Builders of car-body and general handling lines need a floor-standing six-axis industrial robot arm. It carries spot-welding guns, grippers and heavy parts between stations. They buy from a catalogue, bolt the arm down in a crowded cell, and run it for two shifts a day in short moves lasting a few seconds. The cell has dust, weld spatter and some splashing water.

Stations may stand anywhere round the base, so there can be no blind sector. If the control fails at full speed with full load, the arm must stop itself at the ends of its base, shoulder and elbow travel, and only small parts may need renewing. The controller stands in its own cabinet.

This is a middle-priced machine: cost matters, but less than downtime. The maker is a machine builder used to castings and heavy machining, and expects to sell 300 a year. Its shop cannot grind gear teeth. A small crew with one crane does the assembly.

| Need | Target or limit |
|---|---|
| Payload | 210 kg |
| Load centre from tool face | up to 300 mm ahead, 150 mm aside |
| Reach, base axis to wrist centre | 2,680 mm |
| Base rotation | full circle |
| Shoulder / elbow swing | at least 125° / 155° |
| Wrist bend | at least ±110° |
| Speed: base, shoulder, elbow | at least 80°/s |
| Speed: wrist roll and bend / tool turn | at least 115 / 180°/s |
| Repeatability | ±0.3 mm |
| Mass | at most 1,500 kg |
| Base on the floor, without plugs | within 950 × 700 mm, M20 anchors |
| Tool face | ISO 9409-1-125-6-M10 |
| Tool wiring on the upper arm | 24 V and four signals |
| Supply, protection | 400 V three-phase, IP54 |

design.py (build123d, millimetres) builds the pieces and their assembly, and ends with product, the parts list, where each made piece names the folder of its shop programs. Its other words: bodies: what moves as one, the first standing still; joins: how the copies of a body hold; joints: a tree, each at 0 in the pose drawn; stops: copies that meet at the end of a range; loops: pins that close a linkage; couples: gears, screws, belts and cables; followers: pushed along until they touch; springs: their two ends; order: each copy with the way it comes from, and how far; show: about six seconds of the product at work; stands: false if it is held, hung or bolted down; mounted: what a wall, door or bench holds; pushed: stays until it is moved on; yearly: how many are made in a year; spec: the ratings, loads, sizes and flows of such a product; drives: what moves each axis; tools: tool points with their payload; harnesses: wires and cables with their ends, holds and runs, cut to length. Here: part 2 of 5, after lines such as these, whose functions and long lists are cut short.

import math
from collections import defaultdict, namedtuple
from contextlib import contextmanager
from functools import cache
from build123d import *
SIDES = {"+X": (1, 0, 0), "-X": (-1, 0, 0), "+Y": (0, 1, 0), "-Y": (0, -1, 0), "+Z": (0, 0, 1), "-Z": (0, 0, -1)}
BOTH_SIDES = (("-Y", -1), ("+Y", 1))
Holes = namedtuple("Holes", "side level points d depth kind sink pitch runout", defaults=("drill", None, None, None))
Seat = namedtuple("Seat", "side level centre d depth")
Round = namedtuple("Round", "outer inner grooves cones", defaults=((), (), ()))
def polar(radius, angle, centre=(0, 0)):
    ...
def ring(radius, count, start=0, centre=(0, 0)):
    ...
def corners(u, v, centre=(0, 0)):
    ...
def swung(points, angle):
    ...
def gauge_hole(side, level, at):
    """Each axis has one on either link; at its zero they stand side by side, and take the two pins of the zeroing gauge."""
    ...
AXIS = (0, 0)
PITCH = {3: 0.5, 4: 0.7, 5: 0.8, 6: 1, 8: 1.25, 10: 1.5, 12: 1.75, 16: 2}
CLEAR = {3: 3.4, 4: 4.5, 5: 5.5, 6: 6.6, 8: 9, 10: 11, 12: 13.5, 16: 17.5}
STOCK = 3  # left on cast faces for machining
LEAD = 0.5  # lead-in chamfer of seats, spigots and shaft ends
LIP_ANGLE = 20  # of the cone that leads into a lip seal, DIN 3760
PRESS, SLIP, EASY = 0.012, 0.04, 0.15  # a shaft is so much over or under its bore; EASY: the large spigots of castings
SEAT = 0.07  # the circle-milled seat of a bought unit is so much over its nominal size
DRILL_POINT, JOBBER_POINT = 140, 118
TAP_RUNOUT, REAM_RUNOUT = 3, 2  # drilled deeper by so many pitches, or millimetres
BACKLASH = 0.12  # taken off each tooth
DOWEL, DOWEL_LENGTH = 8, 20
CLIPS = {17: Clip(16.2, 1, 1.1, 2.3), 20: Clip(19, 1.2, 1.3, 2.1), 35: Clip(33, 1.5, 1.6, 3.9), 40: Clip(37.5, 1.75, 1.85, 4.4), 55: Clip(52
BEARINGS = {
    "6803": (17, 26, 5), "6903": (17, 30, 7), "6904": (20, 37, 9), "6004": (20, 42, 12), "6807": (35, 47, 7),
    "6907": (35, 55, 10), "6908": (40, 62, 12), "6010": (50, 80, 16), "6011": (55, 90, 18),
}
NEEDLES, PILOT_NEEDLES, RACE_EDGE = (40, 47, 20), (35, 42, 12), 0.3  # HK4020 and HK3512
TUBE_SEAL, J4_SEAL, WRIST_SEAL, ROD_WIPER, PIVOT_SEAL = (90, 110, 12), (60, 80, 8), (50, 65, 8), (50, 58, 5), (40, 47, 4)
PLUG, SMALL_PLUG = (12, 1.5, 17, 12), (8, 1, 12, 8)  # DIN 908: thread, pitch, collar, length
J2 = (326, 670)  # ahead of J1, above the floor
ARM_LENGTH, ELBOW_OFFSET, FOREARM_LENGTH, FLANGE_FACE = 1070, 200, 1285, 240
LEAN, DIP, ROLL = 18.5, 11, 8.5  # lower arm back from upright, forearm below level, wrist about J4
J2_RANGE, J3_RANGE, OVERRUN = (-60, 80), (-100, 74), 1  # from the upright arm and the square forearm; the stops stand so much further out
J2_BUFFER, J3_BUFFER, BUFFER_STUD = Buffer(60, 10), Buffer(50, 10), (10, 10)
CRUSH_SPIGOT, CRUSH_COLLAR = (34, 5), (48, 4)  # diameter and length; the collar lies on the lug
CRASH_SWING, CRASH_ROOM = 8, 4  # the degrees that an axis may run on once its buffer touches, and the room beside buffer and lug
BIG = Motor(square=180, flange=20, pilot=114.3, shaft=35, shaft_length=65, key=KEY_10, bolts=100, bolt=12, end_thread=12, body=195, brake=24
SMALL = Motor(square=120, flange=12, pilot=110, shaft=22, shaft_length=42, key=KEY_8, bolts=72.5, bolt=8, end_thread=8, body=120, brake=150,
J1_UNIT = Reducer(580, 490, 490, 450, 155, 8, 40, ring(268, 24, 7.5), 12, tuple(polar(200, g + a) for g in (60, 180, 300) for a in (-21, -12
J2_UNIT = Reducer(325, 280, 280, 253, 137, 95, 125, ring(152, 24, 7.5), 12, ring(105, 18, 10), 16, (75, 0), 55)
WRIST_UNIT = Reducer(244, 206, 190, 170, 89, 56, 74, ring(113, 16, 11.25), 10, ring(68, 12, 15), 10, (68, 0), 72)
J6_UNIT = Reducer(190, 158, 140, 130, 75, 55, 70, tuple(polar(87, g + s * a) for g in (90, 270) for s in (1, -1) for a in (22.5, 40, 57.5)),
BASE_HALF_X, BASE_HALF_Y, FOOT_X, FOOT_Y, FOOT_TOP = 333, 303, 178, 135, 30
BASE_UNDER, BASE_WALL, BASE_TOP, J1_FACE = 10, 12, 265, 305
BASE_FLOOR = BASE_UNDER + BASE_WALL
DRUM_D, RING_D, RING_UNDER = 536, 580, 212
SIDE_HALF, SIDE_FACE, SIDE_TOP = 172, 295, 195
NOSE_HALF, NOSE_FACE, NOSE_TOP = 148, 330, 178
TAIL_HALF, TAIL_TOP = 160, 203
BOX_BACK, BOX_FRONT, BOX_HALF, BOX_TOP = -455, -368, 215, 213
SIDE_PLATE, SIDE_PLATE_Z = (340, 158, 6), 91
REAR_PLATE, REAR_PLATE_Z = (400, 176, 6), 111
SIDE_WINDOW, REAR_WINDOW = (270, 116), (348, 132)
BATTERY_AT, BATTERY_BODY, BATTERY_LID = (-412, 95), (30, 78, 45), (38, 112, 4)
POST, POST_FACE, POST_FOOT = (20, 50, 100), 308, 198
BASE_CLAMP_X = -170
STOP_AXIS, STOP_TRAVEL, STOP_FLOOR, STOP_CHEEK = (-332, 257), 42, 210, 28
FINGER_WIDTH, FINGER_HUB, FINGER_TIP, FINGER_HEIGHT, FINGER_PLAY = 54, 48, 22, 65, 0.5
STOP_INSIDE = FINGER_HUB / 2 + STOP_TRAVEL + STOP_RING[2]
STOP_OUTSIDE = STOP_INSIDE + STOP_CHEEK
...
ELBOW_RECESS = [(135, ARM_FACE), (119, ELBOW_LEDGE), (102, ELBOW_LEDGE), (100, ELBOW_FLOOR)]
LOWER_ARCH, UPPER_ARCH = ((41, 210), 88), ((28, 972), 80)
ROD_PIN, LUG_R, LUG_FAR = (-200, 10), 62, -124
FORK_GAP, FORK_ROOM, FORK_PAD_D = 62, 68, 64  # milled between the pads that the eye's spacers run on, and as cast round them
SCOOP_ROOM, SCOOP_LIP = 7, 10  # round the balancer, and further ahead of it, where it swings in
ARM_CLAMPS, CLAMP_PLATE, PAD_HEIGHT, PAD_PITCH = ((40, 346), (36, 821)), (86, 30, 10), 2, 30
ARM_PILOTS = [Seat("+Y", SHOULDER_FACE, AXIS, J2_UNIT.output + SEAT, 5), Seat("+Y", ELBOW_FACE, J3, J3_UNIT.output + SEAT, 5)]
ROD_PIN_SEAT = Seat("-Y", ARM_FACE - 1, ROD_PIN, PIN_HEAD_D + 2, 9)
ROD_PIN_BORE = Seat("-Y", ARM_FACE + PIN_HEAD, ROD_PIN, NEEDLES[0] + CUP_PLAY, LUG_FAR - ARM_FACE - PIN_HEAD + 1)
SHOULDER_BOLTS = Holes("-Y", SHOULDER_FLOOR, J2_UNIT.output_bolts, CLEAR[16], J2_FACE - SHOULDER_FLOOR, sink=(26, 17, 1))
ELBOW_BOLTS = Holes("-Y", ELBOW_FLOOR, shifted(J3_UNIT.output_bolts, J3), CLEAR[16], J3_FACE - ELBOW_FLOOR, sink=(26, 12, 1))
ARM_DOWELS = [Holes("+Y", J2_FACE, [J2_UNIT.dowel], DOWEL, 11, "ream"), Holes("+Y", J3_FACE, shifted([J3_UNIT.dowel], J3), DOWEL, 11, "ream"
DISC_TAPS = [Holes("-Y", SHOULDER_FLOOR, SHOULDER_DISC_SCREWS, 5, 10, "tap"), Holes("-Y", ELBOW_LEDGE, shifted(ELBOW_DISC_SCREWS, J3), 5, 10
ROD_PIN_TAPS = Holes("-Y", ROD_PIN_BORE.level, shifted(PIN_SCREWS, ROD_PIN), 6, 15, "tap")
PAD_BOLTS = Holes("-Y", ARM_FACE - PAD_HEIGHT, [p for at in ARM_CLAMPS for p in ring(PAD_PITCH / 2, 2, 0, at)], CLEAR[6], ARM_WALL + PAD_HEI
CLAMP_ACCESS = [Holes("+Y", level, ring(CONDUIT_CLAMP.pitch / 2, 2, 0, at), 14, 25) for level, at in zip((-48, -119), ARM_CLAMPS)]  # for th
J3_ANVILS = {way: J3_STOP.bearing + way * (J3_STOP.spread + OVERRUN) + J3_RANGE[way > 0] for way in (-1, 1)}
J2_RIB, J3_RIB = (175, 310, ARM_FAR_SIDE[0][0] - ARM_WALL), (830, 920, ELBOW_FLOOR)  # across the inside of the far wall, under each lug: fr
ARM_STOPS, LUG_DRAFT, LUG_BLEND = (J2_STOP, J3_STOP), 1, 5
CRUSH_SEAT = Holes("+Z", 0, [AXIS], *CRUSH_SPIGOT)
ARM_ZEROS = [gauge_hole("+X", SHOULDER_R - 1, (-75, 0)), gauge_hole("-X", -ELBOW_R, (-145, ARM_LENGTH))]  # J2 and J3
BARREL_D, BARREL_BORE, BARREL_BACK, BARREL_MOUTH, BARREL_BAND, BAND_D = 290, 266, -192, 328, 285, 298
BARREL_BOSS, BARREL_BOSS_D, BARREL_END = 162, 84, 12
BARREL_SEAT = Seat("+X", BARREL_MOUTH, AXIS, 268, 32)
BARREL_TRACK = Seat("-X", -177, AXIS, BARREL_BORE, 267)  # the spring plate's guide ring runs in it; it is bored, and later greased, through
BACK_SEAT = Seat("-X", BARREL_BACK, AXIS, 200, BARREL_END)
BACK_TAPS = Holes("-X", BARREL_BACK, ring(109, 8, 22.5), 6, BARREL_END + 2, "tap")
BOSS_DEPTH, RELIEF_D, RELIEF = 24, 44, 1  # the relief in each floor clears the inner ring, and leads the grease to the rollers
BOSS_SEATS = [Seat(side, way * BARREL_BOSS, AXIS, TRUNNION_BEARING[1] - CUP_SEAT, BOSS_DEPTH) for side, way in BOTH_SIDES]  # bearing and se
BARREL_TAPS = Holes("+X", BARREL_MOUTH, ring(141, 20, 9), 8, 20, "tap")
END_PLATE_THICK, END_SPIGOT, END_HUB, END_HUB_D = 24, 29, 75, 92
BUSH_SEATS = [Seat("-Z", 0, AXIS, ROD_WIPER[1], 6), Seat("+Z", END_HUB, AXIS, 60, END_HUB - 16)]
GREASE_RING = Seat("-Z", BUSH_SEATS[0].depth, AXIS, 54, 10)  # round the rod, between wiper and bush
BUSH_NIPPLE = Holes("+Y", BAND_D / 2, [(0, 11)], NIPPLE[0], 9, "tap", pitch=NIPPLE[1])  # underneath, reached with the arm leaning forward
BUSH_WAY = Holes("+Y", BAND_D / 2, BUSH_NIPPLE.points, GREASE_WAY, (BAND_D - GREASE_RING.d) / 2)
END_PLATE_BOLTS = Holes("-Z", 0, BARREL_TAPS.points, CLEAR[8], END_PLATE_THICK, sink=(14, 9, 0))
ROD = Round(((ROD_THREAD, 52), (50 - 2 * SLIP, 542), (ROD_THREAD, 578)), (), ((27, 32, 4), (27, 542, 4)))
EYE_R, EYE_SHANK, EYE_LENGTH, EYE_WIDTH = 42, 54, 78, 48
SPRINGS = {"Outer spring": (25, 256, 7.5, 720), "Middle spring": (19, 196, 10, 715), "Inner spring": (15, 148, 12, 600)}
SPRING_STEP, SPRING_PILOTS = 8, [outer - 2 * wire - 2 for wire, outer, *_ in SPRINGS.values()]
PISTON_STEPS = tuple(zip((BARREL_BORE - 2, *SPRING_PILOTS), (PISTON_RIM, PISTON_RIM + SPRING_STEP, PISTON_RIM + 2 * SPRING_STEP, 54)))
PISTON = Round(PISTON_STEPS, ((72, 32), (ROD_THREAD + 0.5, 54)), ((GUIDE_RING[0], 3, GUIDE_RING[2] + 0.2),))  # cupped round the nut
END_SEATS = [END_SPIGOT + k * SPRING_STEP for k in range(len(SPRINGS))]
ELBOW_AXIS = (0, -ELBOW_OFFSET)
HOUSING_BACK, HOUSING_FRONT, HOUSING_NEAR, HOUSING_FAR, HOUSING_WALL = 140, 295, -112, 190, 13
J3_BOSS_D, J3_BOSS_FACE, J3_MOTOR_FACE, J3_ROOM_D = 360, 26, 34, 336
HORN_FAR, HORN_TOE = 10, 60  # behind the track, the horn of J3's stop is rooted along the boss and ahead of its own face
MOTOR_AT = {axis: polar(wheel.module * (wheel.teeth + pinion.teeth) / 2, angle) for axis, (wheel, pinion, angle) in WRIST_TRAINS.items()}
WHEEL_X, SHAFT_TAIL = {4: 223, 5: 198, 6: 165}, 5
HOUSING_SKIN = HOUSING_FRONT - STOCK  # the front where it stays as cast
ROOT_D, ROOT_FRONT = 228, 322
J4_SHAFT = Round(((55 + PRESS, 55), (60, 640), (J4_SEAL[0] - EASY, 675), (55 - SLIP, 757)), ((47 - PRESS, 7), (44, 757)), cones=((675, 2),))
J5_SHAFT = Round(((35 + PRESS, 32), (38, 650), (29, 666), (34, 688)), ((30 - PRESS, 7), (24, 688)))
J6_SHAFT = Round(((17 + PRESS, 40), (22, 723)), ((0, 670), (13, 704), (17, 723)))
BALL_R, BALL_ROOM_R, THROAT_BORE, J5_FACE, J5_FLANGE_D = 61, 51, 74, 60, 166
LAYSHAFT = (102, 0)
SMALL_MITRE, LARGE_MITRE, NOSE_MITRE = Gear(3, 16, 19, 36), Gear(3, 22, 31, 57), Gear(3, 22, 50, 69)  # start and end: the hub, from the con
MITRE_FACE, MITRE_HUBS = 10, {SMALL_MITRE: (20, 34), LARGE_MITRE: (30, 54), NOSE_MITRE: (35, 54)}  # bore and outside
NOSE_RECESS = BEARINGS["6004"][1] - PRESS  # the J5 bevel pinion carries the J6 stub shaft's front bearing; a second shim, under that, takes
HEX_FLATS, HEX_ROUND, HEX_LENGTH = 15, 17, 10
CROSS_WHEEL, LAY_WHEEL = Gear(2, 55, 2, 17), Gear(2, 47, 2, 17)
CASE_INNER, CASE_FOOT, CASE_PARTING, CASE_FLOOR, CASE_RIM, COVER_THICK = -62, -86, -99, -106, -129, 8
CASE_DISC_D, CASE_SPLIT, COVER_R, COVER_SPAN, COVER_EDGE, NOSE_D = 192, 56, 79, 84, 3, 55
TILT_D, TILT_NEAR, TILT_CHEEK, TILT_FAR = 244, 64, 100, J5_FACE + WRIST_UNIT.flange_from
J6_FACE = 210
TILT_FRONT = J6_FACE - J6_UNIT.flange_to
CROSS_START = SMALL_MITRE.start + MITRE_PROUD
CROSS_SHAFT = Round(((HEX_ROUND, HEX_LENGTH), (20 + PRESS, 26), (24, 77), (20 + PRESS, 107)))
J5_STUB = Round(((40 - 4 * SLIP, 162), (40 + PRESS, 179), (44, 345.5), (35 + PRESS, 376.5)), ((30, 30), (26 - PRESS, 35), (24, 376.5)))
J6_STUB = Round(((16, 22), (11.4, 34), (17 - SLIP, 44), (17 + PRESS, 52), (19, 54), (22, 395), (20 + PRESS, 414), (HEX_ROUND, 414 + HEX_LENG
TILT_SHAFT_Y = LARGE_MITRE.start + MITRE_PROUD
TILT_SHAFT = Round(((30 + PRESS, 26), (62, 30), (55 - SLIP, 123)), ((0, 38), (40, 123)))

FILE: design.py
TILT_ZEROS = [gauge_hole("-Z", -TILT_D / 2, (0, 75)), gauge_hole("+Y", TILT_CHEEK, (131, 0))]  # J5 and J6
TILT_PORTS = Holes("+Y", TILT_CHEEK, [(128, z) for z in (16, -16)], SMALL_PLUG[0], 11, "tap", pitch=SMALL_PLUG[1])
TILT_WAYS = TILT_PORTS._replace(d=6.5, depth=79, kind="drill")  # to the last bevel pair and the J6 reducer
TILT_FLOAT = 0.3  # the J5 reducer's case is tightened last, where the support bearing has centred the housing
TILT_BORE = Seat("+Y", TILT_FAR, AXIS, WRIST_UNIT.body + TILT_FLOAT, TILT_FAR - TILT_NEAR + 1)
J6_SEAT = Seat("+X", TILT_FRONT, AXIS, J6_UNIT.pilot + SEAT, 6)
NOSE_SEAT = Seat("-Y", CASE_FOOT, LAYSHAFT, NOSE_D, 24)
J5_CASE_TAPS = Holes("+Y", TILT_FAR, WRIST_UNIT.case_bolts, 10, 20, "tap")
J6_CASE_TAPS = Holes("+X", TILT_FRONT, J6_UNIT.case_bolts, 8, 12.5, "tap")
CASE_TAPS = Holes("-Y", CASE_FOOT, ring(38, 4, 45, LAYSHAFT), 8, 17, "tap")
TILT_DOWEL = Holes("-Y", CASE_FOOT, [(LAYSHAFT[0], 42)], DOWEL, 11, "ream")
CASE_DOWEL = TILT_DOWEL._replace(side="+Y")
CASE_BOLTS = Holes("-Y", CASE_FLOOR, CASE_TAPS.points, CLEAR[8], CASE_FOOT - CASE_FLOOR, sink=(14, 9, 0))
CASE_ROOMS = [Seat("-Y", CASE_RIM, at, d, CASE_FLOOR - CASE_RIM) for at, d in ((AXIS, 118), (LAYSHAFT, 102))]
CASE_SEATS = [Seat("-Y", CASE_FLOOR, AXIS, 80 - PRESS, 18), Seat("-Y", CASE_FLOOR + 18, AXIS, WRIST_SEAL[1], 9), Seat("-Y", CASE_FLOOR + 27, AXIS, 54, 18)]
COVER_SCREWS = corners(104, 34, (COVER_SPAN / 2, 0)) + corners(31, 64, (COVER_SPAN / 2, 0))
COVER_TAPS = Holes("-Y", CASE_RIM, COVER_SCREWS, 5, 12, "tap")
FIXTURE_TAPS = Holes("-Y", CASE_PARTING, [(-20, 86), (4, 86)], 5, 14, "tap")  # for a calibration fixture; screws keep them clean
COVER_BOLTS = Holes("+Z", COVER_THICK, COVER_SCREWS, CLEAR[5], COVER_THICK, sink=(9.5, 5, 0))
COVER_PORTS = Holes("+Z", COVER_THICK, ring(77, 2, 0, (COVER_SPAN / 2, 0)), SMALL_PLUG[0], COVER_THICK + 2, "tap", pitch=SMALL_PLUG[1])
TILT_COVER = Round(((TILT_D, 7), (198, 26)), ((WRIST_UNIT.pilot + SEAT, 20), (70, 23), (0, 26)))
TILT_COVER_PORT = Holes("+Z", TILT_COVER.outer[-1][1], [(55, 0)], SMALL_PLUG[0], 10, "tap", pitch=SMALL_PLUG[1])
TILT_COVER_BOLTS = Holes("-Z", 0, WRIST_UNIT.case_bolts, CLEAR[10], 7)
# The tool face is ISO 9409-1-125-6-M10.
FLANGE_THICK = FLANGE_FACE - J6_FACE + 4
TOOL_FLANGE = Round(((160 - SLIP, FLANGE_THICK),), ((J6_UNIT.output, 4), (0, FLANGE_THICK - 8), (80, FLANGE_THICK)))
TOOL_TAPS = Holes("+Z", FLANGE_THICK, ring(62.5, 6, 30), 10, 18, "tap")
TOOL_DOWEL = Holes("+Z", FLANGE_THICK, [(62.5, 0)], 10, 12, "ream")
FLANGE_BOLTS = Holes("+Z", FLANGE_THICK, J6_UNIT.output_bolts, CLEAR[8], FLANGE_THICK - 4, sink=(14, 12, 0))
FLANGE_DOWEL = Holes("-Z", 4, [J6_UNIT.dowel], DOWEL, 11, "ream")
FLANGE_ZERO = gauge_hole("+X", 80, (0, 12))

WORLD = Location()
ARM = Pos(J2[0], 0, J2[1]) * Rot(0, -LEAN, 0)
FORE = ARM * Pos(0, 0, ARM_LENGTH) * Rot(0, LEAN + DIP, 0) * Pos(0, 0, ELBOW_OFFSET)
WRIST = FORE * Pos(FOREARM_LENGTH, 0, 0) * Rot(ROLL, 0, 0)
TO_PIN = (ARM * Pos(ROD_PIN[0], 0, ROD_PIN[1])).position - Vector(TRUNNION[0], 0, TRUNNION[1])
BALANCER = Pos(TRUNNION[0], BALANCER_Y, TRUNNION[1]) * Rot(0, -math.degrees(math.atan2(TO_PIN.Z, TO_PIN.X)), 0)
ROD_X = TO_PIN.length - EYE_LENGTH - ROD.outer[1][1]
PISTON_X = ROD_X + ROD.outer[0][1] - PISTON.outer[-1][1]
SPRING_ENDS = {name: (PISTON_X + back, BARREL_MOUTH + END_PLATE_THICK - front) for name, (_, back), front in zip(SPRINGS, PISTON_STEPS, END_SEATS)}


# ================================================================ features
def point(side, level, at=AXIS):
    coordinates = list(at)
    coordinates.insert("XYZ".index(side[-1]), level)
    return Vector(*coordinates)


def spot(side, level, at=AXIS, turn=0):
    """A place on a face, with z pointing to that side."""
    return Plane(point(side, level, at), (0, 1, 0) if side[1] == "X" else (1, 0, 0), SIDES[side]).location * Rot(0, 0, turn)


def across(axis, level=0):
    """The sketch plane square to an axis, whose coordinates are the other two."""
    return {"X": Plane.YZ.offset(level), "Y": Plane.XZ.offset(-level), "Z": Plane.XY.offset(level)}[axis]


def outline(points):
    """A polygon through (u, v) or (u, v, corner radius)."""
    if sum(a[0] * b[1] - a[1] * b[0] for a, b in zip(points, [*points[1:], points[0]])) < 0:
        points = points[::-1]
    with BuildSketch() as shape:
        Polygon(*[p[:2] for p in points], align=None)
        for u, v, radius in (p for p in points if len(p) > 2 and p[2]):
            fillet(shape.vertices().sort_by_distance((u, v, 0))[0], radius)
    return shape.sketch


def oblong(u0, u1, v0, v1, radius=0):
    return outline([(u0, v0, radius), (u1, v0, radius), (u1, v1, radius), (u0, v1, radius)])


def disc(d, *centres):
    with BuildSketch() as shape:
        with Locations(*centres or [AXIS]):
            Circle(d / 2)
    return shape.sketch


def slab(sketch, axis, start, end, edge=0, mode=Mode.ADD):
    """Extrudes a sketch along an axis, and rounds the edges of both ends."""
    with BuildPart() as body:
        extrude(across(axis, start) * sketch, abs(end - start), dir=point(axis, end - start).normalized())
        if edge:
            ends = body.faces().sort_by(getattr(Axis, axis))
            fillet(ends[0].edges() + ends[-1].edges(), edge)
    add(body.part, mode=mode)


def spin(points, axis, centre=AXIS, mode=Mode.ADD):
    """Revolves (radius, level) or (radius, level, corner radius), closed to the axis."""
    closed = [(0, points[0][1])] * bool(points[0][0]) + list(points) + [(0, points[-1][1])] * bool(points[-1][0])
    with BuildPart() as body:
        revolve(Plane.XZ * outline(closed), Axis.Z)
    add(spot("+" + axis, 0, centre) * body.part, mode=mode)


def pitch_of(holes):
    return holes.pitch or PITCH[holes.d]


def drilled(holes):
    """Diameter and depth of the drill that goes first."""
    if holes.kind == "tap":
        return round(holes.d - pitch_of(holes) + 0.01, 1), holes.depth + (holes.runout or TAP_RUNOUT) * pitch_of(holes)
    if holes.kind == "ream":
        return holes.d - 0.2, holes.depth + REAM_RUNOUT
    return holes.d, holes.depth + 1


def drill(*patterns, angle=DRILL_POINT, turn=0, pointed=False):
    """turn: the holes are swung so far about z. pointed: large drills have a point too."""
    tools = []
    for holes in patterns:
        d, depth = drilled(holes)
        tip = d / 2 / math.tan(math.radians(angle / 2)) if d <= 25 or pointed else 0
        wide, sunk, above = holes.sink or (holes.d, 0, 0)
        steps = [(wide / 2, above), (wide / 2, -sunk), (holes.d / 2, -sunk), (holes.d / 2, -holes.depth), (d / 2, -holes.depth), (d / 2, -depth), (0, -depth - tip)]
        with BuildPart() as tool:
            spin(list(dict.fromkeys(steps)), "Z")
        tools += [Rot(0, 0, turn) * spot(holes.side, holes.level, at) * tool.part for at in holes.points]
    add(tools, mode=Mode.SUBTRACT)


def bore(*seats):
    for seat in seats:
        with BuildPart() as tool:
            spin([(seat.d / 2 + LEAD, 0), (seat.d / 2, -LEAD), (seat.d / 2, -seat.depth)], "Z")
        add(spot(seat.side, seat.level, seat.centre) * tool.part, mode=Mode.SUBTRACT)


def skim(sketch, side, level, height=2 * STOCK):
    """Takes the stock off a cast face."""
    slab(sketch, side[1], level, level + height * sum(SIDES[side]), mode=Mode.SUBTRACT)


def stock(sketch, side, level, pull):
    """Metal on a face that stands across the parting, with a degree of draft to either side."""
    way, ridge = sum(SIDES[side]), next(axis for axis in "XYZ" if axis not in (side[1], pull))
    with BuildPart() as layer:
        slab(sketch, side[1], level, level + 2 * way * STOCK)
        half = getattr(layer.part.bounding_box().max, pull) + 1
        roof = [(level + way * t, h) for t, h in ((0, half), (STOCK - 1, half), (STOCK - 1 + half / 55, 0), (STOCK - 1, -half), (0, -half))]
        slab(outline([p[:: 1 if side[1] < pull else -1] for p in roof]), ridge, -500, 500, mode=Mode.INTERSECT)
    add(layer.part)


def contour(steps, inside=False, cones=()):
    """(radius, z) along turned steps, with a lead-in on every edge that stands out."""
    way, points, start = -1 if inside else 1, [], 0
    for k, (d, end) in enumerate(steps):
        before, after = (way * (d - steps[n][0]) / 2 if 0 <= n < len(steps) else math.inf for n in (k - 1, k + 1))
        long_enough = d and end - start > 2 * LEAD
        points += [(d / 2 - way * LEAD, start), (d / 2, start + LEAD)] if long_enough and before > 1.5 * LEAD else [(d / 2, start)]
        deep = dict(cones).get(end)
        lead = [(d / 2, end - deep / math.tan(math.radians(LIP_ANGLE))), (d / 2 - deep, end)] if deep else [(d / 2, end - LEAD), (d / 2 - way * LEAD, end)]
        points += lead if long_enough and after > 1.5 * LEAD else [(d / 2, end)]
        start = end
    return points


def turn(shape):
    inner = contour(shape.inner or ((0, shape.outer[-1][1]),), inside=True)
    revolve(Plane.XZ * outline(contour(shape.outer, cones=shape.cones) + inner[::-1]), Axis.Z)
    for d, start, width in shape.grooves:
        revolve(Plane.XZ * oblong(d / 2, diameter_at(shape, start + width / 2) / 2 + 1, start, start + width), Axis.Z, mode=Mode.SUBTRACT)


def diameter_at(shape, z):
    return next(d for d, end in shape.outer if z < end)


def clipped(shape, *faces):
    """The shaft with a circlip groove at each face: (z, 1) beyond it, (z, -1) before it."""
    clips = [(CLIPS[round(diameter_at(shape, z))], z, way) for z, way in faces]
    return shape._replace(grooves=tuple((clip.groove, z if way > 0 else z - clip.slot, clip.slot) for clip, z, way in clips))


def key_floor(shape, key, z):
    return round(diameter_at(shape, z)) / 2 - key.in_shaft


def key_seat(shape, key, *levels):
    for z in levels:
        with BuildSketch() as slot:
            with Locations((0, z)):
                SlotOverall(key.length, key.width, rotation=90)
        skim(slot.sketch, "+X", key_floor(shape, key, z), key.in_shaft + 1)


def hex_end(tap):
    """The flats and the end thread that take a small bevel gear."""
    skim(disc(HEX_ROUND + 1) - hexagon(HEX_FLATS - SLIP), tap.side, tap.level, -HEX_LENGTH)
    drill(tap)


def keyway(d, key, start, end):
    slab(oblong(0, d / 2 + key.in_hub, -key.width / 2, key.width / 2), "Z", start, end, mode=Mode.SUBTRACT)


def flank(module, teeth, thinner=BACKLASH, count=6, beyond=1.1):
    """(radius, half the gap's angle) up an involute flank of 20 degrees, from the root to just past the tip."""
    pitch, pressure = module * teeth / 2, math.radians(20)
    base, root = pitch * math.cos(pressure), pitch - 1.25 * module
    low = max(base, root)
    radii = [root] * (root < base) + [low + (pitch + beyond * module - low) * k / (count - 1) for k in range(count)]
    rolled = [math.acos(min(base / r, 1)) for r in radii]
    at_base = math.pi / 2 / teeth + thinner / 2 / pitch - math.tan(pressure) + pressure
    return [(r, math.degrees(at_base + math.tan(a) - a)) for r, a in zip(radii, rolled)]


def tooth_gap(module, teeth):
    upper = [polar(r, a) for r, a in flank(module, teeth)]
    lower = [(x, -y) for x, y in upper]
    with BuildSketch() as gap:
        with BuildLine():
            Spline(upper[-6:])
            Polyline(upper[-1], (upper[-1][0] + module / 2, 0), lower[-1])
            Spline(lower[-6:])
            Polyline(lower[-6::-1] + upper[:-5])
        make_face()
    return gap.sketch


def cut_teeth(gear):
    """A tooth stands on +x."""
    gap = tooth_gap(gear.module, gear.teeth)
    with BuildSketch() as gaps:
        with PolarLocations(0, gear.teeth, 180 / gear.teeth):
            add(gap)
    slab(gaps.sketch, "Z", gear.start, gear.end, mode=Mode.SUBTRACT)


def spline_socket(gear):
    """The outline of the broach for a splined shaft end."""
    side = flank(gear.module, gear.teeth, thinner=0, count=4, beyond=1.15)[-4:]
    middles = [(k + 0.5) * 360 / gear.teeth for k in range(gear.teeth)]
    return [p for m in middles for p in [polar(r, m - a) for r, a in side[::-1]] + [polar(r, m + a) for r, a in side]]


def cone_distance(gear):
    return gear.module * gear.teeth / math.sqrt(2)


def on_cone(gear, along, height):
    """(radius, z) of a point of a mitre gear; height is in modules above the pitch cone."""
    rise = height * gear.module * along / cone_distance(gear)
    return (along + rise) / math.sqrt(2), (along - rise) / math.sqrt(2)


def mitre_profile(gear):
    """The blank's outside, from the toe's tip to the hub's end, and its inside, likewise."""
    heel = cone_distance(gear)
    toe = heel - MITRE_FACE
    back, front = on_cone(gear, heel, -2.5), on_cone(gear, toe, -1.25)
    outside = [on_cone(gear, toe, 1), on_cone(gear, heel, 1), back]
    hole, hub = (d / 2 for d in MITRE_HUBS[gear])
    dish = [(NOSE_RECESS / 2, sum(front) - NOSE_RECESS / 2), (NOSE_RECESS / 2, gear.start)] if gear == NOSE_MITRE else [(sum(front) - gear.start, gear.start)]
    mouth = [(HEX_FLATS / 2, gear.start), (HEX_FLATS / 2, gear.start + HEX_LENGTH), (hole, gear.start + HEX_LENGTH)] if gear == SMALL_MITRE else [(hole, gear.start)]
    return outside + [(hub, back[1]), (hub, gear.end - LEAD), (hub - LEAD, gear.end)], [outside[0], *dish, *mouth, (hole, gear.end - LEAD), (hole + LEAD, gear.end)]


J4_SHAFT, J5_SHAFT, J6_SHAFT = (clipped(shaft, (SHAFT_TAIL, -1)) for shaft in (J4_SHAFT, J5_SHAFT, J6_SHAFT))
J5_STUB = clipped(J5_STUB, (J5_STUB.outer[1][1] - BEARINGS["6908"][2], -1), (J5_STUB.outer[2][1] + BEARINGS["6907"][2], 1))
J6_STEADY_AT = J6_STUB.outer[3][1] - BEARINGS["6803"][2]
J6_STUB = clipped(J6_STUB, (J6_STEADY_AT, -1))
CROSS_SHAFT = clipped(CROSS_SHAFT, (CROSS_WHEEL.end - CASE_FLOOR - CROSS_START, 1))
TILT_SHAFT = clipped(TILT_SHAFT, (J5_FACE + WRIST_UNIT.length - TILT_SHAFT_Y, 1))


# ================================================================ castings, each as cast and as machined
def stop_track(grown=0):
    """The finger's foot slides on it, which keeps the finger upright."""
    return panel((FINGER_WIDTH + 4 + 2 * grown, FINGER_HUB + 2 * STOP_TRAVEL + 2 * grown), 10 + grown, (STOP_AXIS[0], 0))


@cache
def base_casting():
    wall = BASE_WALL
    with BuildPart() as base:
        slab(oblong(-SIDE_HALF, SIDE_HALF, BASE_UNDER, SIDE_TOP, 8), "Y", -SIDE_FACE, SIDE_FACE)
        slab(oblong(-NOSE_HALF, NOSE_HALF, BASE_UNDER, NOSE_TOP, 18), "X", 0, NOSE_FACE, 8)
        slab(oblong(-TAIL_HALF, TAIL_HALF, BASE_UNDER, TAIL_TOP, 12), "X", BOX_FRONT - wall, 0)
        slab(oblong(-BOX_HALF, BOX_HALF, BASE_UNDER, BOX_TOP, 16), "X", BOX_BACK, BOX_FRONT, 8)
        spin([(DRUM_D / 2, BASE_UNDER), (DRUM_D / 2, RING_UNDER, 6), (RING_D / 2, RING_UNDER, 6), (RING_D / 2, BASE_TOP - 5), (RING_D / 2 - 8, BASE_TOP + STOCK)], "Z")
        for a, b in corners(1, 1):
            slab(oblong(a * FOOT_X, a * BASE_HALF_X, b * FOOT_Y, b * BASE_HALF_Y, 12), "Z", -STOCK, FOOT_TOP)
            slab(oblong(0, a * (FOOT_X + 20), 0, b * (SIDE_FACE - 2)), "Z", BASE_UNDER, FOOT_TOP)
        # boss for the zero post, the lug on the tail, and the cheeks and track of J1's stop
        slab(oblong(DRUM_D / 2 - 8, POST_FACE + STOCK, -32, 32, 6), "Z", NOSE_TOP - 5, BASE_TOP - 8)
        slab(oblong(255, 312, -115, 115, 10), "Z", NOSE_TOP - 10, NOSE_TOP + 16, 5)
        slab(outline([(-440, 200), (-440, 246, 8), (-385, 246, 8), (-372, 200)]), "Y", -26, 26)
        for way in (1, -1):
            slab(outline(STOP_CHEEK_SIDE), "Y", way * STOP_INSIDE, way * STOP_OUTSIDE)
            slab(outline([(way * (STOP_INSIDE - 8), TAIL_TOP), (way * STOP_INSIDE, STOP_FLOOR + 2), (way * STOP_OUTSIDE, STOP_FLOOR + 16), (way * (TAIL_HALF - 2), TAIL_TOP - 9)]), "X", STOP_CHEEK_SIDE[0][0], STOP_CHEEK_SIDE[-1][0])
        slab(stop_track(), "Z", TAIL_TOP, STOP_FLOOR + STOCK)
        # the room for reducer and cables
        spin([(DRUM_D / 2 - wall, BASE_FLOOR, 8), (DRUM_D / 2 - wall, BASE_TOP - 40), (J1_UNIT.body / 2 - STOCK, BASE_TOP - 28), (J1_UNIT.body / 2 - STOCK, BASE_TOP + STOCK)], "Z", mode=Mode.SUBTRACT)
        slab(oblong(wall - SIDE_HALF, SIDE_HALF - wall, BASE_FLOOR, SIDE_TOP - wall, 10), "Y", 20 - SIDE_FACE, SIDE_FACE - 20, 6, Mode.SUBTRACT)
        slab(oblong(wall - NOSE_HALF, NOSE_HALF - wall, BASE_FLOOR, NOSE_TOP - wall, 10), "X", 0, NOSE_FACE - wall, 6, Mode.SUBTRACT)
        slab(oblong(wall - TAIL_HALF, TAIL_HALF - wall, BASE_FLOOR, TAIL_TOP - wall, 10), "X", BOX_BACK + 2 * wall, 0, mode=Mode.SUBTRACT)
        slab(oblong(wall - BOX_HALF, BOX_HALF - wall, BASE_FLOOR, BOX_TOP - wall, 10), "X", BOX_BACK + 12, BOX_FRONT - 12, 6, Mode.SUBTRACT)
        slab(outline([(BOX_FRONT - 10, TAIL_TOP - 2), (BOX_FRONT, TAIL_TOP - 25, 6), (-285, TAIL_TOP - 25, 6), (-262, TAIL_TOP - 2)]), "Y", wall - TAIL_HALF, TAIL_HALF - wall)  # the sill under the cheeks
        # windows behind the side plates, the connector plate and the battery lid
        slab(panel(SIDE_WINDOW, 20, (0, SIDE_PLATE_Z)), "Y", -SIDE_FACE, SIDE_FACE, mode=Mode.SUBTRACT)
        slab(panel(REAR_WINDOW, 15, (0, REAR_PLATE_Z)), "X", BOX_BACK, BOX_BACK + 2 * wall, mode=Mode.SUBTRACT)
        slab(outline([(*p, 4) for p in corners(BATTERY_BODY[0] / 2 + 1.5, BATTERY_BODY[1] / 2 + 1.5, BATTERY_AT)]), "Y", -BOX_HALF, 2 * wall - BOX_HALF, mode=Mode.SUBTRACT)
        slab(oblong(BASE_CLAMP_X - 20, BASE_CLAMP_X + 20, -42, 42, 8), "Z", BASE_FLOOR, BASE_CLAMP_TAPS.level)
        slab(disc(30, *EARTH_TAP.points), "Z", BASE_FLOOR, EARTH_TAP.level)
    return base.part


@cache
def make_base():
    with BuildPart() as base:
        add(base_casting())
        skim(oblong(-BASE_HALF_X, BASE_HALF_X, -BASE_HALF_Y, BASE_HALF_Y), "-Z", 0)
        skim(disc(RING_D + 2), "+Z", BASE_TOP)
        skim(oblong(-40, 40, POST_FOOT - 2, BASE_TOP), "+X", POST_FACE)
        skim(stop_track(1), "+Z", STOP_FLOOR)
        bore(BASE_BORE)
        drill(FLOOR_BOLTS, BASE_DOWELS, BASE_TAPS, *SIDE_TAPS, REAR_TAPS, BATTERY_TAPS, POST_TAPS, POST_DOWELS, BASE_CLAMP_TAPS, EARTH_TAP, GLIDE_TAPS, *STOP_BORES, BASE_DRAINS)
        drill(OUTLET_HOLE, turn=OUTLET_ANGLE)
    return base.part


def j1_motor_pad(grown=0, corner=48):
    return outline([(*p, corner + grown) for p in ring((BIG.square / 2 + grown) * math.sqrt(2), 4, J1_MOTOR_ANGLE + 45, J1_MOTOR_AT)])


def anvil(way):
    """The face that a J2 buffer strikes, with its buttress: way is 1 with the arm back, and -1 with it forward"""
    ray, root, tip = J2_ANVILS[way], BOSS_D / 2 - 10, J2_STOP.radius + J2_BUFFER.d / 2 - 2
    return outline([(*polar(along, ray, polar(behind, ray + way * 90, J2)), radius) for along, behind, radius in ((root, 0, 0), (tip, 0, 6), (tip - 12, 50, 30), (root, 110, 0))])

@cache
def turret_casting():
    near, far = BALANCER_Y - CHEEK_OUT, BALANCER_Y + CHEEK_OUT
    with BuildPart() as cheek:
        slab(outline(FAR_CHEEK), "Y", far - CHEEK_THICK, far, 6)
        slab(outline(CABLE_WINDOW), "Y", -50, 50, mode=Mode.SUBTRACT)
    with BuildPart() as turret:
        spin([(TURRET_RIM_D / 2 - 1, TURRET_UNDER - STOCK), (TURRET_RIM_D / 2, TURRET_UNDER + 1), (TURRET_D / 2 - 1.5, TURRET_UNDER + 1), (TURRET_D / 2, DECK_UNDER), (TURRET_D / 2 - 6, DECK_UNDER + 6)], "Z")
        slab(outline([(DECK_BACK, near + CHEEK_BEVEL + 2, 20), (DECK_FRONT, near + CHEEK_BEVEL + 2, 70), (DECK_FRONT, BOSS_FAR - 10, 20), (DECK_BACK, BOSS_FAR - 10, 40)]), "Z", DECK_UNDER, DECK_TOP, 12)
        spin([(WELL_D / 2, WELL_FLOOR, 10), (WELL_D / 2 + 3, DECK_TOP + 1)], "Z", mode=Mode.SUBTRACT)
        slab(outline(NEAR_CHEEK), "Y", near + CHEEK_BEVEL, near + CHEEK_THICK)
        loft([across("Y", near) * outline(CHEEK_FACE), across("Y", near + CHEEK_BEVEL) * outline(NEAR_CHEEK)])
        slab(disc(PIN_HEAD_D + 11, TRUNNION), "Y", near, near + CHEEK_BEVEL)
        slab(outline(CHEEK_POCKET), "Y", near + CHEEK_THICK / 2 + 2, near + CHEEK_THICK + 10, 6, Mode.SUBTRACT)
        # the dog of J1's stop, and the slits that drain the well
        slab(oblong(DOG_R - 55, DOG_R, -DOG_WIDTH / 2, DOG_WIDTH / 2, 3), "Z", TURRET_UNDER + 2, DECK_UNDER + 2)
        for angle in WELL_DRAINS:
            for reach, roof in ((TURRET_D / 2 + 5, WELL_DRAIN[2]), (WELL_D / 2 - 14, WELL_FLOOR + 1)):
                slab(Rot(0, 0, angle) * oblong(WELL_D / 2 - 28, reach, -WELL_DRAIN[0] / 2, WELL_DRAIN[0] / 2, 4), "Z", WELL_DRAIN[1], roof, mode=Mode.SUBTRACT)
        for x in (-238, 146):
            slab(oblong(x - 48, x + 48, 358, 408, 8), "Y", LIFTING_TAPS.level, near + 10, 2)
        add(cheek.part)
        slab(outline(PEDESTAL), "Y", BOSS_NEAR + 2, BOSS_FAR - 4, 8)
        on_deck = turret.edges(Select.NEW).filter_by_position(Axis.Z, DECK_UNDER + PEDESTAL_BLEND, PEDESTAL_SILL)
        fillet([edge for edge in on_deck if edge.center().X > TURRET_D / 2 and edge.center().Y < 0], PEDESTAL_BLEND)
        # the nose, the way of J2's stop through nose and cheek, and the anvil at either end
        slab(outline(TURRET_NOSE), "Y", BOSS_NEAR, NOSE_FAR)
        low, high = (J2_STOP.y + way * J2_BUFFER.d / 2 for way in (-1, 1))
        sector = outline([J2, *[polar(600, angle, J2) for angle in (J2_ANVILS[-1], J2_STOP.bearing, J2_ANVILS[1])]])
        slab(sector & disc(2 * (J2_STOP.radius + J2_STOP.sides[1] + 20), J2), "Y", low - CRASH_ROOM, high + CRASH_ROOM, mode=Mode.SUBTRACT)
        for way in J2_ANVILS:
            slab(anvil(way), "Y", low, high)
        spin([(BOSS_D / 2, BOSS_NEAR, 5), (BOSS_D / 2, BOSS_FAR + STOCK)], "Y", J2)
        for holes in FAR_LIFTING_TAPS:
            slab(disc(34, *holes.points), "Y", holes.level - 12, holes.level)
        spin([(17, 392), (14, 418, 3)], "X", (-15, 408))  # a boss that the user may drill
        for pocket in PEDESTAL_POCKETS:
            slab(outline(pocket), "Y", BOSS_NEAR - 10, BOSS_FAR - 26, 6, Mode.SUBTRACT)
        slab(outline([(452, 545, 6), (452, 492, 8), (428, 474, 6), (412, 510, 6)]), "Y", -25, BOSS_FAR + STOCK, mode=Mode.SUBTRACT)
        for pad in CHEEK_PADS:
            spin([(pad.d / 2 - 3, pad.level), (pad.d / 2 + 1, pad.level - 8 * sum(SIDES[pad.side]))], "Y", TRUNNION)
        slab(disc(TRUNNION_BORES[0].d - 2 * STOCK, TRUNNION), "Y", near, far, mode=Mode.SUBTRACT)
        # gear room and motor pad of J1
        spin([(DOME_D / 2, WELL_FLOOR - 5), (DOME_D / 2 - 2, J1_MOTOR_FACE, 12)], "Z")
        slab(j1_motor_pad(0.5, 36), "Z", WELL_FLOOR - 5, J1_MOTOR_FACE - 1)
        slab(j1_motor_pad(), "Z", WELL_FLOOR, J1_MOTOR_FACE + STOCK)
        slab(disc(TUBE_PAD.d - 2), "Z", GEAR_ROOM_TOP, TUBE_PAD.level)
        spin([(J1_UNIT.output / 2 - STOCK, TURRET_UNDER - STOCK), (J1_UNIT.output / 2 - STOCK - 1, J1_FACE - STOCK), (GEAR_ROOM_D / 2, J1_FACE - STOCK), (GEAR_ROOM_D / 2, GEAR_ROOM_TOP, 8), (TUBE_SEAT.d / 2 + 11, GEAR_ROOM_TOP, 4), (TUBE_SEAT.d / 2 + 8, TUBE_SEAT.level), (TUBE_SEAT.d / 2 - STOCK, TUBE_SEAT.level), (TUBE_SEAT.d / 2 - STOCK, J1_MOTOR_FACE + 5)], "Z", mode=Mode.SUBTRACT)
        slab(disc(BIG.pilot - 2 * STOCK, J1_MOTOR_AT), "Z", TURRET_UNDER, J1_MOTOR_FACE + STOCK, mode=Mode.SUBTRACT)
        slab(disc(26, *J1_MOTOR_TAPS.points[1:3]), "Z", GEAR_ROOM_TOP - 9, GEAR_ROOM_TOP + 1)
        # room of the J2 reducer
        pilot = J2_UNIT.body / 2
        spin([(pilot + 3, BOSS_NEAR), (pilot + 3, J2_CASE_SEAT - 22), (pilot - STOCK, J2_CASE_SEAT - 16), (pilot - STOCK, J2_CASE_SEAT + STOCK), (J2_ROOM_D / 2 - 1, J2_CASE_SEAT + STOCK), (J2_ROOM_D / 2 - 1, BOSS_FAR + STOCK)], "Y", J2, Mode.SUBTRACT)
    return turret.part


@cache
def make_turret():
    with BuildPart() as turret:
        add(turret_casting())
        skim(disc(TURRET_D + 2), "-Z", TURRET_UNDER)
        skim(j1_motor_pad(1), "+Z", J1_MOTOR_FACE)
        skim(disc(BOSS_D + 2, J2), "+Y", BOSS_FAR)
        skim(disc(J2_UNIT.flange + 4, J2), "+Y", J2_CASE_SEAT)
        for pad in (TUBE_PAD, *CHEEK_PADS):
            skim(disc(pad.d, pad.centre), pad.side, pad.level, -pad.depth)
        bore(TURRET_PILOT, TUBE_SEAT, J1_MOTOR_SEAT, J2_BORE, J2_PLATE_SEAT, *CAP_SEATS, *TRUNNION_BORES)
        drill(TURRET_BOLTS, TURRET_DOWEL, J1_MOTOR_TAPS, TUBE_TAPS, J2_CASE_TAPS, J2_PLATE_TAPS, *TRUNNION_TAPS, LIFTING_TAPS, *FAR_LIFTING_TAPS, TURRET_CLAMP_TAPS, DECK_CLAMP_TAPS, TURRET_PORTS, TRANSPORT_TAP, *SPARE_TAPS, *TURRET_ZEROS)
    return turret.part


@cache
def motor_plate_casting():
    with BuildPart() as plate:
        spigot = J2_PLATE_SEAT.d / 2 + STOCK
        spin([(spigot - 1, -PLATE_SPIGOT), (spigot, -STOCK), (BOSS_D / 2, -STOCK), (BOSS_D / 2 - 1, PLATE_THICK - 1), (PLATE_PAD_D / 2, PLATE_THICK - 1), (PLATE_PAD_D / 2 - 2, PLATE_THICK + STOCK)], "Z")
        spin([(BIG.pilot / 2 - STOCK, -PLATE_SPIGOT), (BIG.pilot / 2 - STOCK - 1, -STOCK), (BIG.pilot / 2 - STOCK, PLATE_THICK + STOCK)], "Z", mode=Mode.SUBTRACT)
    return plate.part


@cache
def make_motor_plate():
    with BuildPart() as plate:
        add(motor_plate_casting())
        spigot = (J2_PLATE_SEAT.d - EASY) / 2
        spin([(spigot - LEAD, -PLATE_SPIGOT), (spigot, LEAD - PLATE_SPIGOT), (spigot, 0), (BOSS_D, 0), (BOSS_D, PLATE_THICK)], "Z", mode=Mode.INTERSECT)
        bore(PLATE_BORE)
        drill(PLATE_BOLTS, PLATE_TAPS, PLATE_PORTS)
    return plate.part


def bow(centre, radius, start, end, count):
    """An arc between two angles, in as many edges."""
    return [Edge.make_spline([polar(radius, start + (end - start) * (k + t / 4) / count, centre) for t in range(5)]) for k in range(count)]


def arm_section(y, inset, low, high):
    """The lower arm's side view at y: two bosses, a hollow back and a straight front."""
    shoulder, elbow = SHOULDER_R - inset, ELBOW_R - inset
    to_shoulder, to_elbow = BACK_R + SHOULDER_R, BACK_R + ELBOW_R
    rise = (ARM_LENGTH**2 + to_shoulder**2 - to_elbow**2) / (2 * ARM_LENGTH)
    back_low, back_high = math.degrees(math.asin(-rise / to_shoulder)), math.degrees(math.asin((ARM_LENGTH - rise) / to_elbow))
    front_low, front_high = Vector(polar(shoulder, -5)), Vector(polar(elbow, 7, J3))
    knee_low, knee_high = Vector(low, FRONT_LOW), Vector(high, FRONT_HIGH)
    with BuildLine() as section:
        add(bow(AXIS, shoulder, 180 + back_low, 355, 20) + bow(J3, elbow, 7, 180 + back_high, 20))
        add(bow(polar(to_shoulder, 180 + back_low), BACK_R + inset, back_low, back_high, 16))
        if low < shoulder:  # on the bevel, which runs out into both bosses
            add(bow(AXIS, shoulder, -5, 33, 4) + bow(J3, elbow, -12, 7, 1))
            Polyline(polar(shoulder, 33), knee_low, knee_high, polar(elbow, -12, J3))
        else:
            Polyline(*[front_low + (knee_low - front_low) * (k / 8) + Vector(k * (8 - k) / 16, 0) for k in range(5)], knee_low, knee_high, front_high + (knee_high - front_high) / 4 + Vector(1, 0), front_high)
    return across("Y", y) * Face(Wire(section.edges()))


def beyond_arm(wall=0):
    return outline([(y - wall, z + wall) for y, z in ARM_FAR_SIDE] + [(50, ARM_FAR_SIDE[-1][1]), (50, ARM_FAR_SIDE[0][1])])


def on_lug(stop, way, out=0, ahead=0):
    """A point of the face that carries a cup, so far outward of the cup's axis; way: the sense in which that face looks round the centre."""
    ray, stack = stop.bearing + way * stop.spread, CRUSH_COLLAR[1] + stop.cup.fold + stop.cup.lid + stop.buffer.height
    return polar(stop.radius + out, ray, polar(stack - ahead, ray - way * 90, stop.centre))


def crush_places(stop):
    """The mouths of a lug's two seats, with z along the cup."""
    return [Plane(point("Y", stop.y, on_lug(stop, way)), (0, 1, 0), point("Y", 0, polar(1, stop.bearing + way * (stop.spread + 90)))).location for way in (-1, 1)]


def stop_lug(stop, grown=0):
    return outline([(*on_lug(stop, way, stop.sides[side > 0] + side * grown, grown), 3 + grown) for way, side in corners(1, 1)])


def balancer_scoop(grown=0):
    """What the balancer's end plate needs of the arm's back when the rear cup has folded"""
    lean = OVERRUN + CRASH_SWING - J2_RANGE[0]
    (x, z), = swung([(TRUNNION[0] - J2[0], TRUNNION[1] - J2[1])], -lean)
    room = SCOOP_ROOM + grown
    with BuildPart() as plate:
        spin([(BAND_D / 2 + room, BARREL_BAND - 120), (BAND_D / 2 + room, BARREL_MOUTH + END_PLATE_THICK + SCOOP_LIP + room, room + 4)], "Z")
    return Plane((x, BALANCER_Y, z), (0, 1, 0), (ROD_PIN[0] - x, 0, ROD_PIN[1] - z)).location * plate.part


@cache
def arm_skin():
    with BuildPart() as skin:
        loft([arm_section(*row) for row in ARM_ROWS], ruled=True)
        slab(beyond_arm(), "X", -300, 300, mode=Mode.SUBTRACT)
        spin([(LUG_R - 2, ARM_FACE - 1, 5), (LUG_R + 2, ARM_PARTING), (LUG_R - 0.5, LUG_FAR, 5)], "Y", ROD_PIN)
        for seat in ARM_PILOTS:
            spin([(seat.d / 2 + 16, seat.level - 8), (seat.d / 2 + 14, seat.level + STOCK), (seat.d / 2 - STOCK, seat.level + STOCK), (seat.d / 2 - 5, seat.level - 2)], "Y", seat.centre)
        for x, z in ARM_CLAMPS:
            extrude(across("Y", ARM_FACE + 1) * oblong(x - 78, x + 92, z - 22, z + 22, 8), PAD_HEIGHT + 1, taper=40)
        # the lugs of both stops; that of J3 stands on a pad
        extrude(across("Y", ELBOW_FACE - STOCK - 1) * oblong(-62, 62, J3_RIB[0] - 24, J3_RIB[1], 16), -2 * STOCK - 2, taper=20)
        for stop in ARM_STOPS:
            foot, _, top = stop.levels
            extrude(across("Y", foot) * stop_lug(stop, STOCK + 1), foot - top, taper=LUG_DRAFT)
            fillet(skin.edges(Select.NEW), LUG_BLEND)
    return skin.part


def lower_arch(grown=0):
    (x, z), r = LOWER_ARCH[0], LOWER_ARCH[1] + grown
    return outline([(x - r - 28, 100), (x + r, 80), (x + r, z + r, r - 2), (x - r + 8, z + r, r - 2)])


@cache
def arm_room():
    """Both recesses, and the cable way between them."""
    with BuildPart() as room:
        loft([arm_section(*row) for row in ROOM_ROWS], ruled=True)
        slab(beyond_arm(ARM_WALL), "X", -300, 300, mode=Mode.SUBTRACT)
        slab(oblong(-300, 300, 105, ARM_LENGTH - 55), "Y", ARM_FACE, 0, mode=Mode.INTERSECT)
        spin([(178, ARM_FACE), (166, -215), (164, 0)], "Y", mode=Mode.SUBTRACT)
        spin([(151, ARM_FACE), (132, -210), (120, -200), (120, 0)], "Y", J3, Mode.SUBTRACT)
        add(balancer_scoop(ARM_WALL), mode=Mode.SUBTRACT)
        for low, high, face in (J2_RIB, J3_RIB):
            slab(oblong(-300, 300, low, high), "Y", face, 0, mode=Mode.SUBTRACT)
        spin([(SHOULDER_RECESS[0][0], ARM_FACE - 5), *SHOULDER_RECESS], "Y")
        spin([(ELBOW_RECESS[0][0], ARM_FACE - 5), *ELBOW_RECESS], "Y", J3)
        slab(lower_arch(), "Y", ARM_FACE - 5, SHOULDER_FLOOR - 10)
        slab(disc(2 * UPPER_ARCH[1], UPPER_ARCH[0]), "Y", ARM_FACE - 5, ELBOW_FLOOR)
        spin([(LUG_R - 3, ARM_FACE - 10), (LUG_R - 1, LUG_FAR, 5)], "Y", ROD_PIN, Mode.SUBTRACT)
        spin([(9, SHOULDER_FACE - 24, 2), (11, SHOULDER_FACE)], "Y", (-93, 195), Mode.SUBTRACT)  # a boss that the user may drill
    return room.part


@cache
def arm_fork():
    """The slot in which the balancer's eye swings, with a pad on each ear, and the cored hole for its pin."""
    ears = [BALANCER_Y + way * FORK_ROOM / 2 for _, way in BOTH_SIDES]
    with BuildPart() as fork:
        slab(outline([(-280, -135), (-105, -135), (-135, 60), (-150, 125), (-280, 125)]), "Y", *ears)
        slab(disc(324), "Y", *ears, mode=Mode.SUBTRACT)
        slab(disc(2 * EYE_R + 8, ROD_PIN), "Y", *ears)
        for ear, (_, way) in zip(ears, BOTH_SIDES):
            spin([(FORK_PAD_D / 2 + 3, ear), (FORK_PAD_D / 2 - 1, BALANCER_Y + way * (FORK_GAP / 2 - STOCK))], "Y", ROD_PIN, Mode.SUBTRACT)
        slab(disc(NEEDLES[0] - 2 * STOCK, ROD_PIN), "Y", ARM_FACE - 1, LUG_FAR)
    return fork.part


@cache
def make_lower_arm():
    with BuildPart() as arm:
        add(arm_skin())
        add(arm_room(), mode=Mode.SUBTRACT)
        add(arm_fork(), mode=Mode.SUBTRACT)
        add(balancer_scoop(), mode=Mode.SUBTRACT)
        skim(disc(FORK_PAD_D + 8, ROD_PIN), "+Y", BALANCER_Y - FORK_GAP / 2, FORK_GAP)
        for seat in ARM_PILOTS:
            skim(disc(seat.d + 36, seat.centre), "+Y", seat.level)
        skim(disc(80, ARM_GATE), "+X", GATE_FLAT)
        bore(*ARM_PILOTS, ROD_PIN_SEAT, ROD_PIN_BORE)
        drill(SHOULDER_BOLTS, ELBOW_BOLTS, *ARM_DOWELS, *DISC_TAPS, ROD_PIN_TAPS, PAD_BOLTS, *CLAMP_ACCESS, *ARM_ZEROS)
        for stop in ARM_STOPS:
            slab(stop_lug(stop, 10) - stop_lug(stop), "Y", *stop.levels[1:], mode=Mode.SUBTRACT)
            with Locations(*crush_places(stop)):
                drill(CRUSH_SEAT, angle=JOBBER_POINT, pointed=True)
    return arm.part


@cache
def barrel_skin():
    with BuildPart() as skin:
        spin([(BARREL_D / 2, BARREL_BACK - 6, 20), (BARREL_D / 2, BARREL_BAND - 12, 20), (BAND_D / 2, BARREL_BAND, 15), (BAND_D / 2, BARREL_MOUTH)], "X")
        slab(outline([(BARREL_BACK - 5, 0), (BARREL_BACK - 1.5, 180), (BARREL_MOUTH, 180), (BARREL_MOUTH, -180), (BARREL_BACK - 1.5, -180)]), "Y", -180, 180, mode=Mode.INTERSECT)
        stock(disc(BAND_D), "+X", BARREL_MOUTH, "Z")
        for side, way in BOTH_SIDES:
            spin([(BARREL_BOSS_D / 2 + 10, way * 125), (BARREL_BOSS_D / 2, way * BARREL_BOSS)], "Y")
            stock(disc(BARREL_BOSS_D), side, way * BARREL_BOSS, "Z")
    return skin.part


@cache
def barrel_room():
    back, track, mouth = (seat.d / 2 - STOCK for seat in (BACK_SEAT, BARREL_TRACK, BARREL_SEAT))
    floor, track_end, land, free = BARREL_BACK + BARREL_END, BARREL_TRACK.level + BARREL_TRACK.depth, BARREL_MOUTH - BARREL_SEAT.depth, BARREL_BORE / 2 + 2
    with BuildPart() as room:
        spin([(back, BARREL_BACK - 10), (back, floor), (free - 1, floor, 2), (free - 1, floor + 4), (track, floor + 8), (track, track_end - 8), (free, track_end), (free, land), (mouth, land + 6), (mouth, BARREL_MOUTH + 10)], "X")
    return room.part


@cache
def make_balancer_barrel():
    with BuildPart() as barrel:
        add(barrel_skin())
        add(barrel_room(), mode=Mode.SUBTRACT)
        skim(disc(BAND_D + 2), "+X", BARREL_MOUTH)
        for seat in BOSS_SEATS:
            skim(disc(BARREL_BOSS_D + 10), seat.side, seat.level)
        skim(disc(BAND_D), "-X", BARREL_BACK)
        skim(disc(BARREL_TRACK.d), "+X", BARREL_TRACK.level, BARREL_TRACK.depth)
        bore(BARREL_SEAT, BACK_SEAT, *BOSS_SEATS)
        for side, way in BOTH_SIDES:
            skim(disc(RELIEF_D), side, way * (BARREL_BOSS - BOSS_DEPTH), -RELIEF)
        drill(BARREL_TAPS, BACK_TAPS)
    return barrel.part


@cache
def end_plate_casting():
    with BuildPart() as plate:
        steps = [p for d, seat in zip(SPRING_PILOTS, END_SEATS) for p in ((d / 2 + STOCK, seat + STOCK), (d / 2 + STOCK - 0.5, seat + SPRING_STEP + STOCK))]
        spin([(BAND_D / 2, -STOCK), (BAND_D / 2 - 0.7, END_SPIGOT + STOCK), *steps, (END_HUB_D / 2 + 1, steps[-1][1], 3), (END_HUB_D / 2, END_HUB, 3)], "Z")
    return plate.part


@cache
def make_balancer_end_plate():
    with BuildPart() as plate:
        add(end_plate_casting())
        spigot = (BARREL_SEAT.d - EASY) / 2
        steps = [p for d, seat, top in zip(SPRING_PILOTS, END_SEATS, [*END_SEATS[1:], END_HUB]) for p in ((d / 2, seat), (d / 2, top))]
        spin([(BAND_D, 0), (BAND_D, END_PLATE_THICK), (spigot, END_PLATE_THICK), (spigot, END_SPIGOT - LEAD), (spigot - LEAD, END_SPIGOT), *steps], "Z", mode=Mode.INTERSECT)
        bore(*BUSH_SEATS)
        skim(disc(GREASE_RING.d), "+Z", GREASE_RING.level, GREASE_RING.depth)
        drill(END_PLATE_BOLTS, BUSH_NIPPLE)
        drill(BUSH_WAY, angle=JOBBER_POINT)
    return plate.part


def wrist_motor_pads(grown=0):
    with BuildSketch() as pads:
        with Locations(*MOTOR_AT.values()):
            RectangleRounded(SMALL.square + 6 + grown, SMALL.square + 6 + grown, 10)
    return pads.sketch


def j3_motor_pad(grown=0):
    return outline([(*p, 20) for p in corners(BIG.square / 2 + grown, BIG.square / 2 + grown, ELBOW_AXIS)])


def root_pad(grown=0):
    with BuildSketch() as pad:
        Circle(ROOT_D / 2 - 3 + grown)
        with Locations((0, 75)):
            Ellipse(72 + grown, 80 + grown)
    return pad.sketch


def on_j3_stop(way, along, behind=0):
    """A point of the face that a J3 buffer strikes: way is 1 with the forearm down, and -1 with it up."""
    return polar(along, J3_ANVILS[way], polar(behind, J3_ANVILS[way] + way * 90, ELBOW_AXIS))


def stop_horn(reach):
    """Carries the face that stops the raised forearm out past the boss"""
    return outline([on_j3_stop(-1, 150, -HORN_TOE), on_j3_stop(-1, reach, -2), (*on_j3_stop(-1, reach - 4, 12), 10), polar(J3_BOSS_D / 2 - 4, 108, ELBOW_AXIS)])


def front_bevel(size, z):
    """Across the edge between the housing's near side and its front."""
    x, y = HOUSING_SKIN + 2, HOUSING_NEAR - 2
    return across("Z", z) * outline([(x, y), (x - size, y), (x, y + size)])
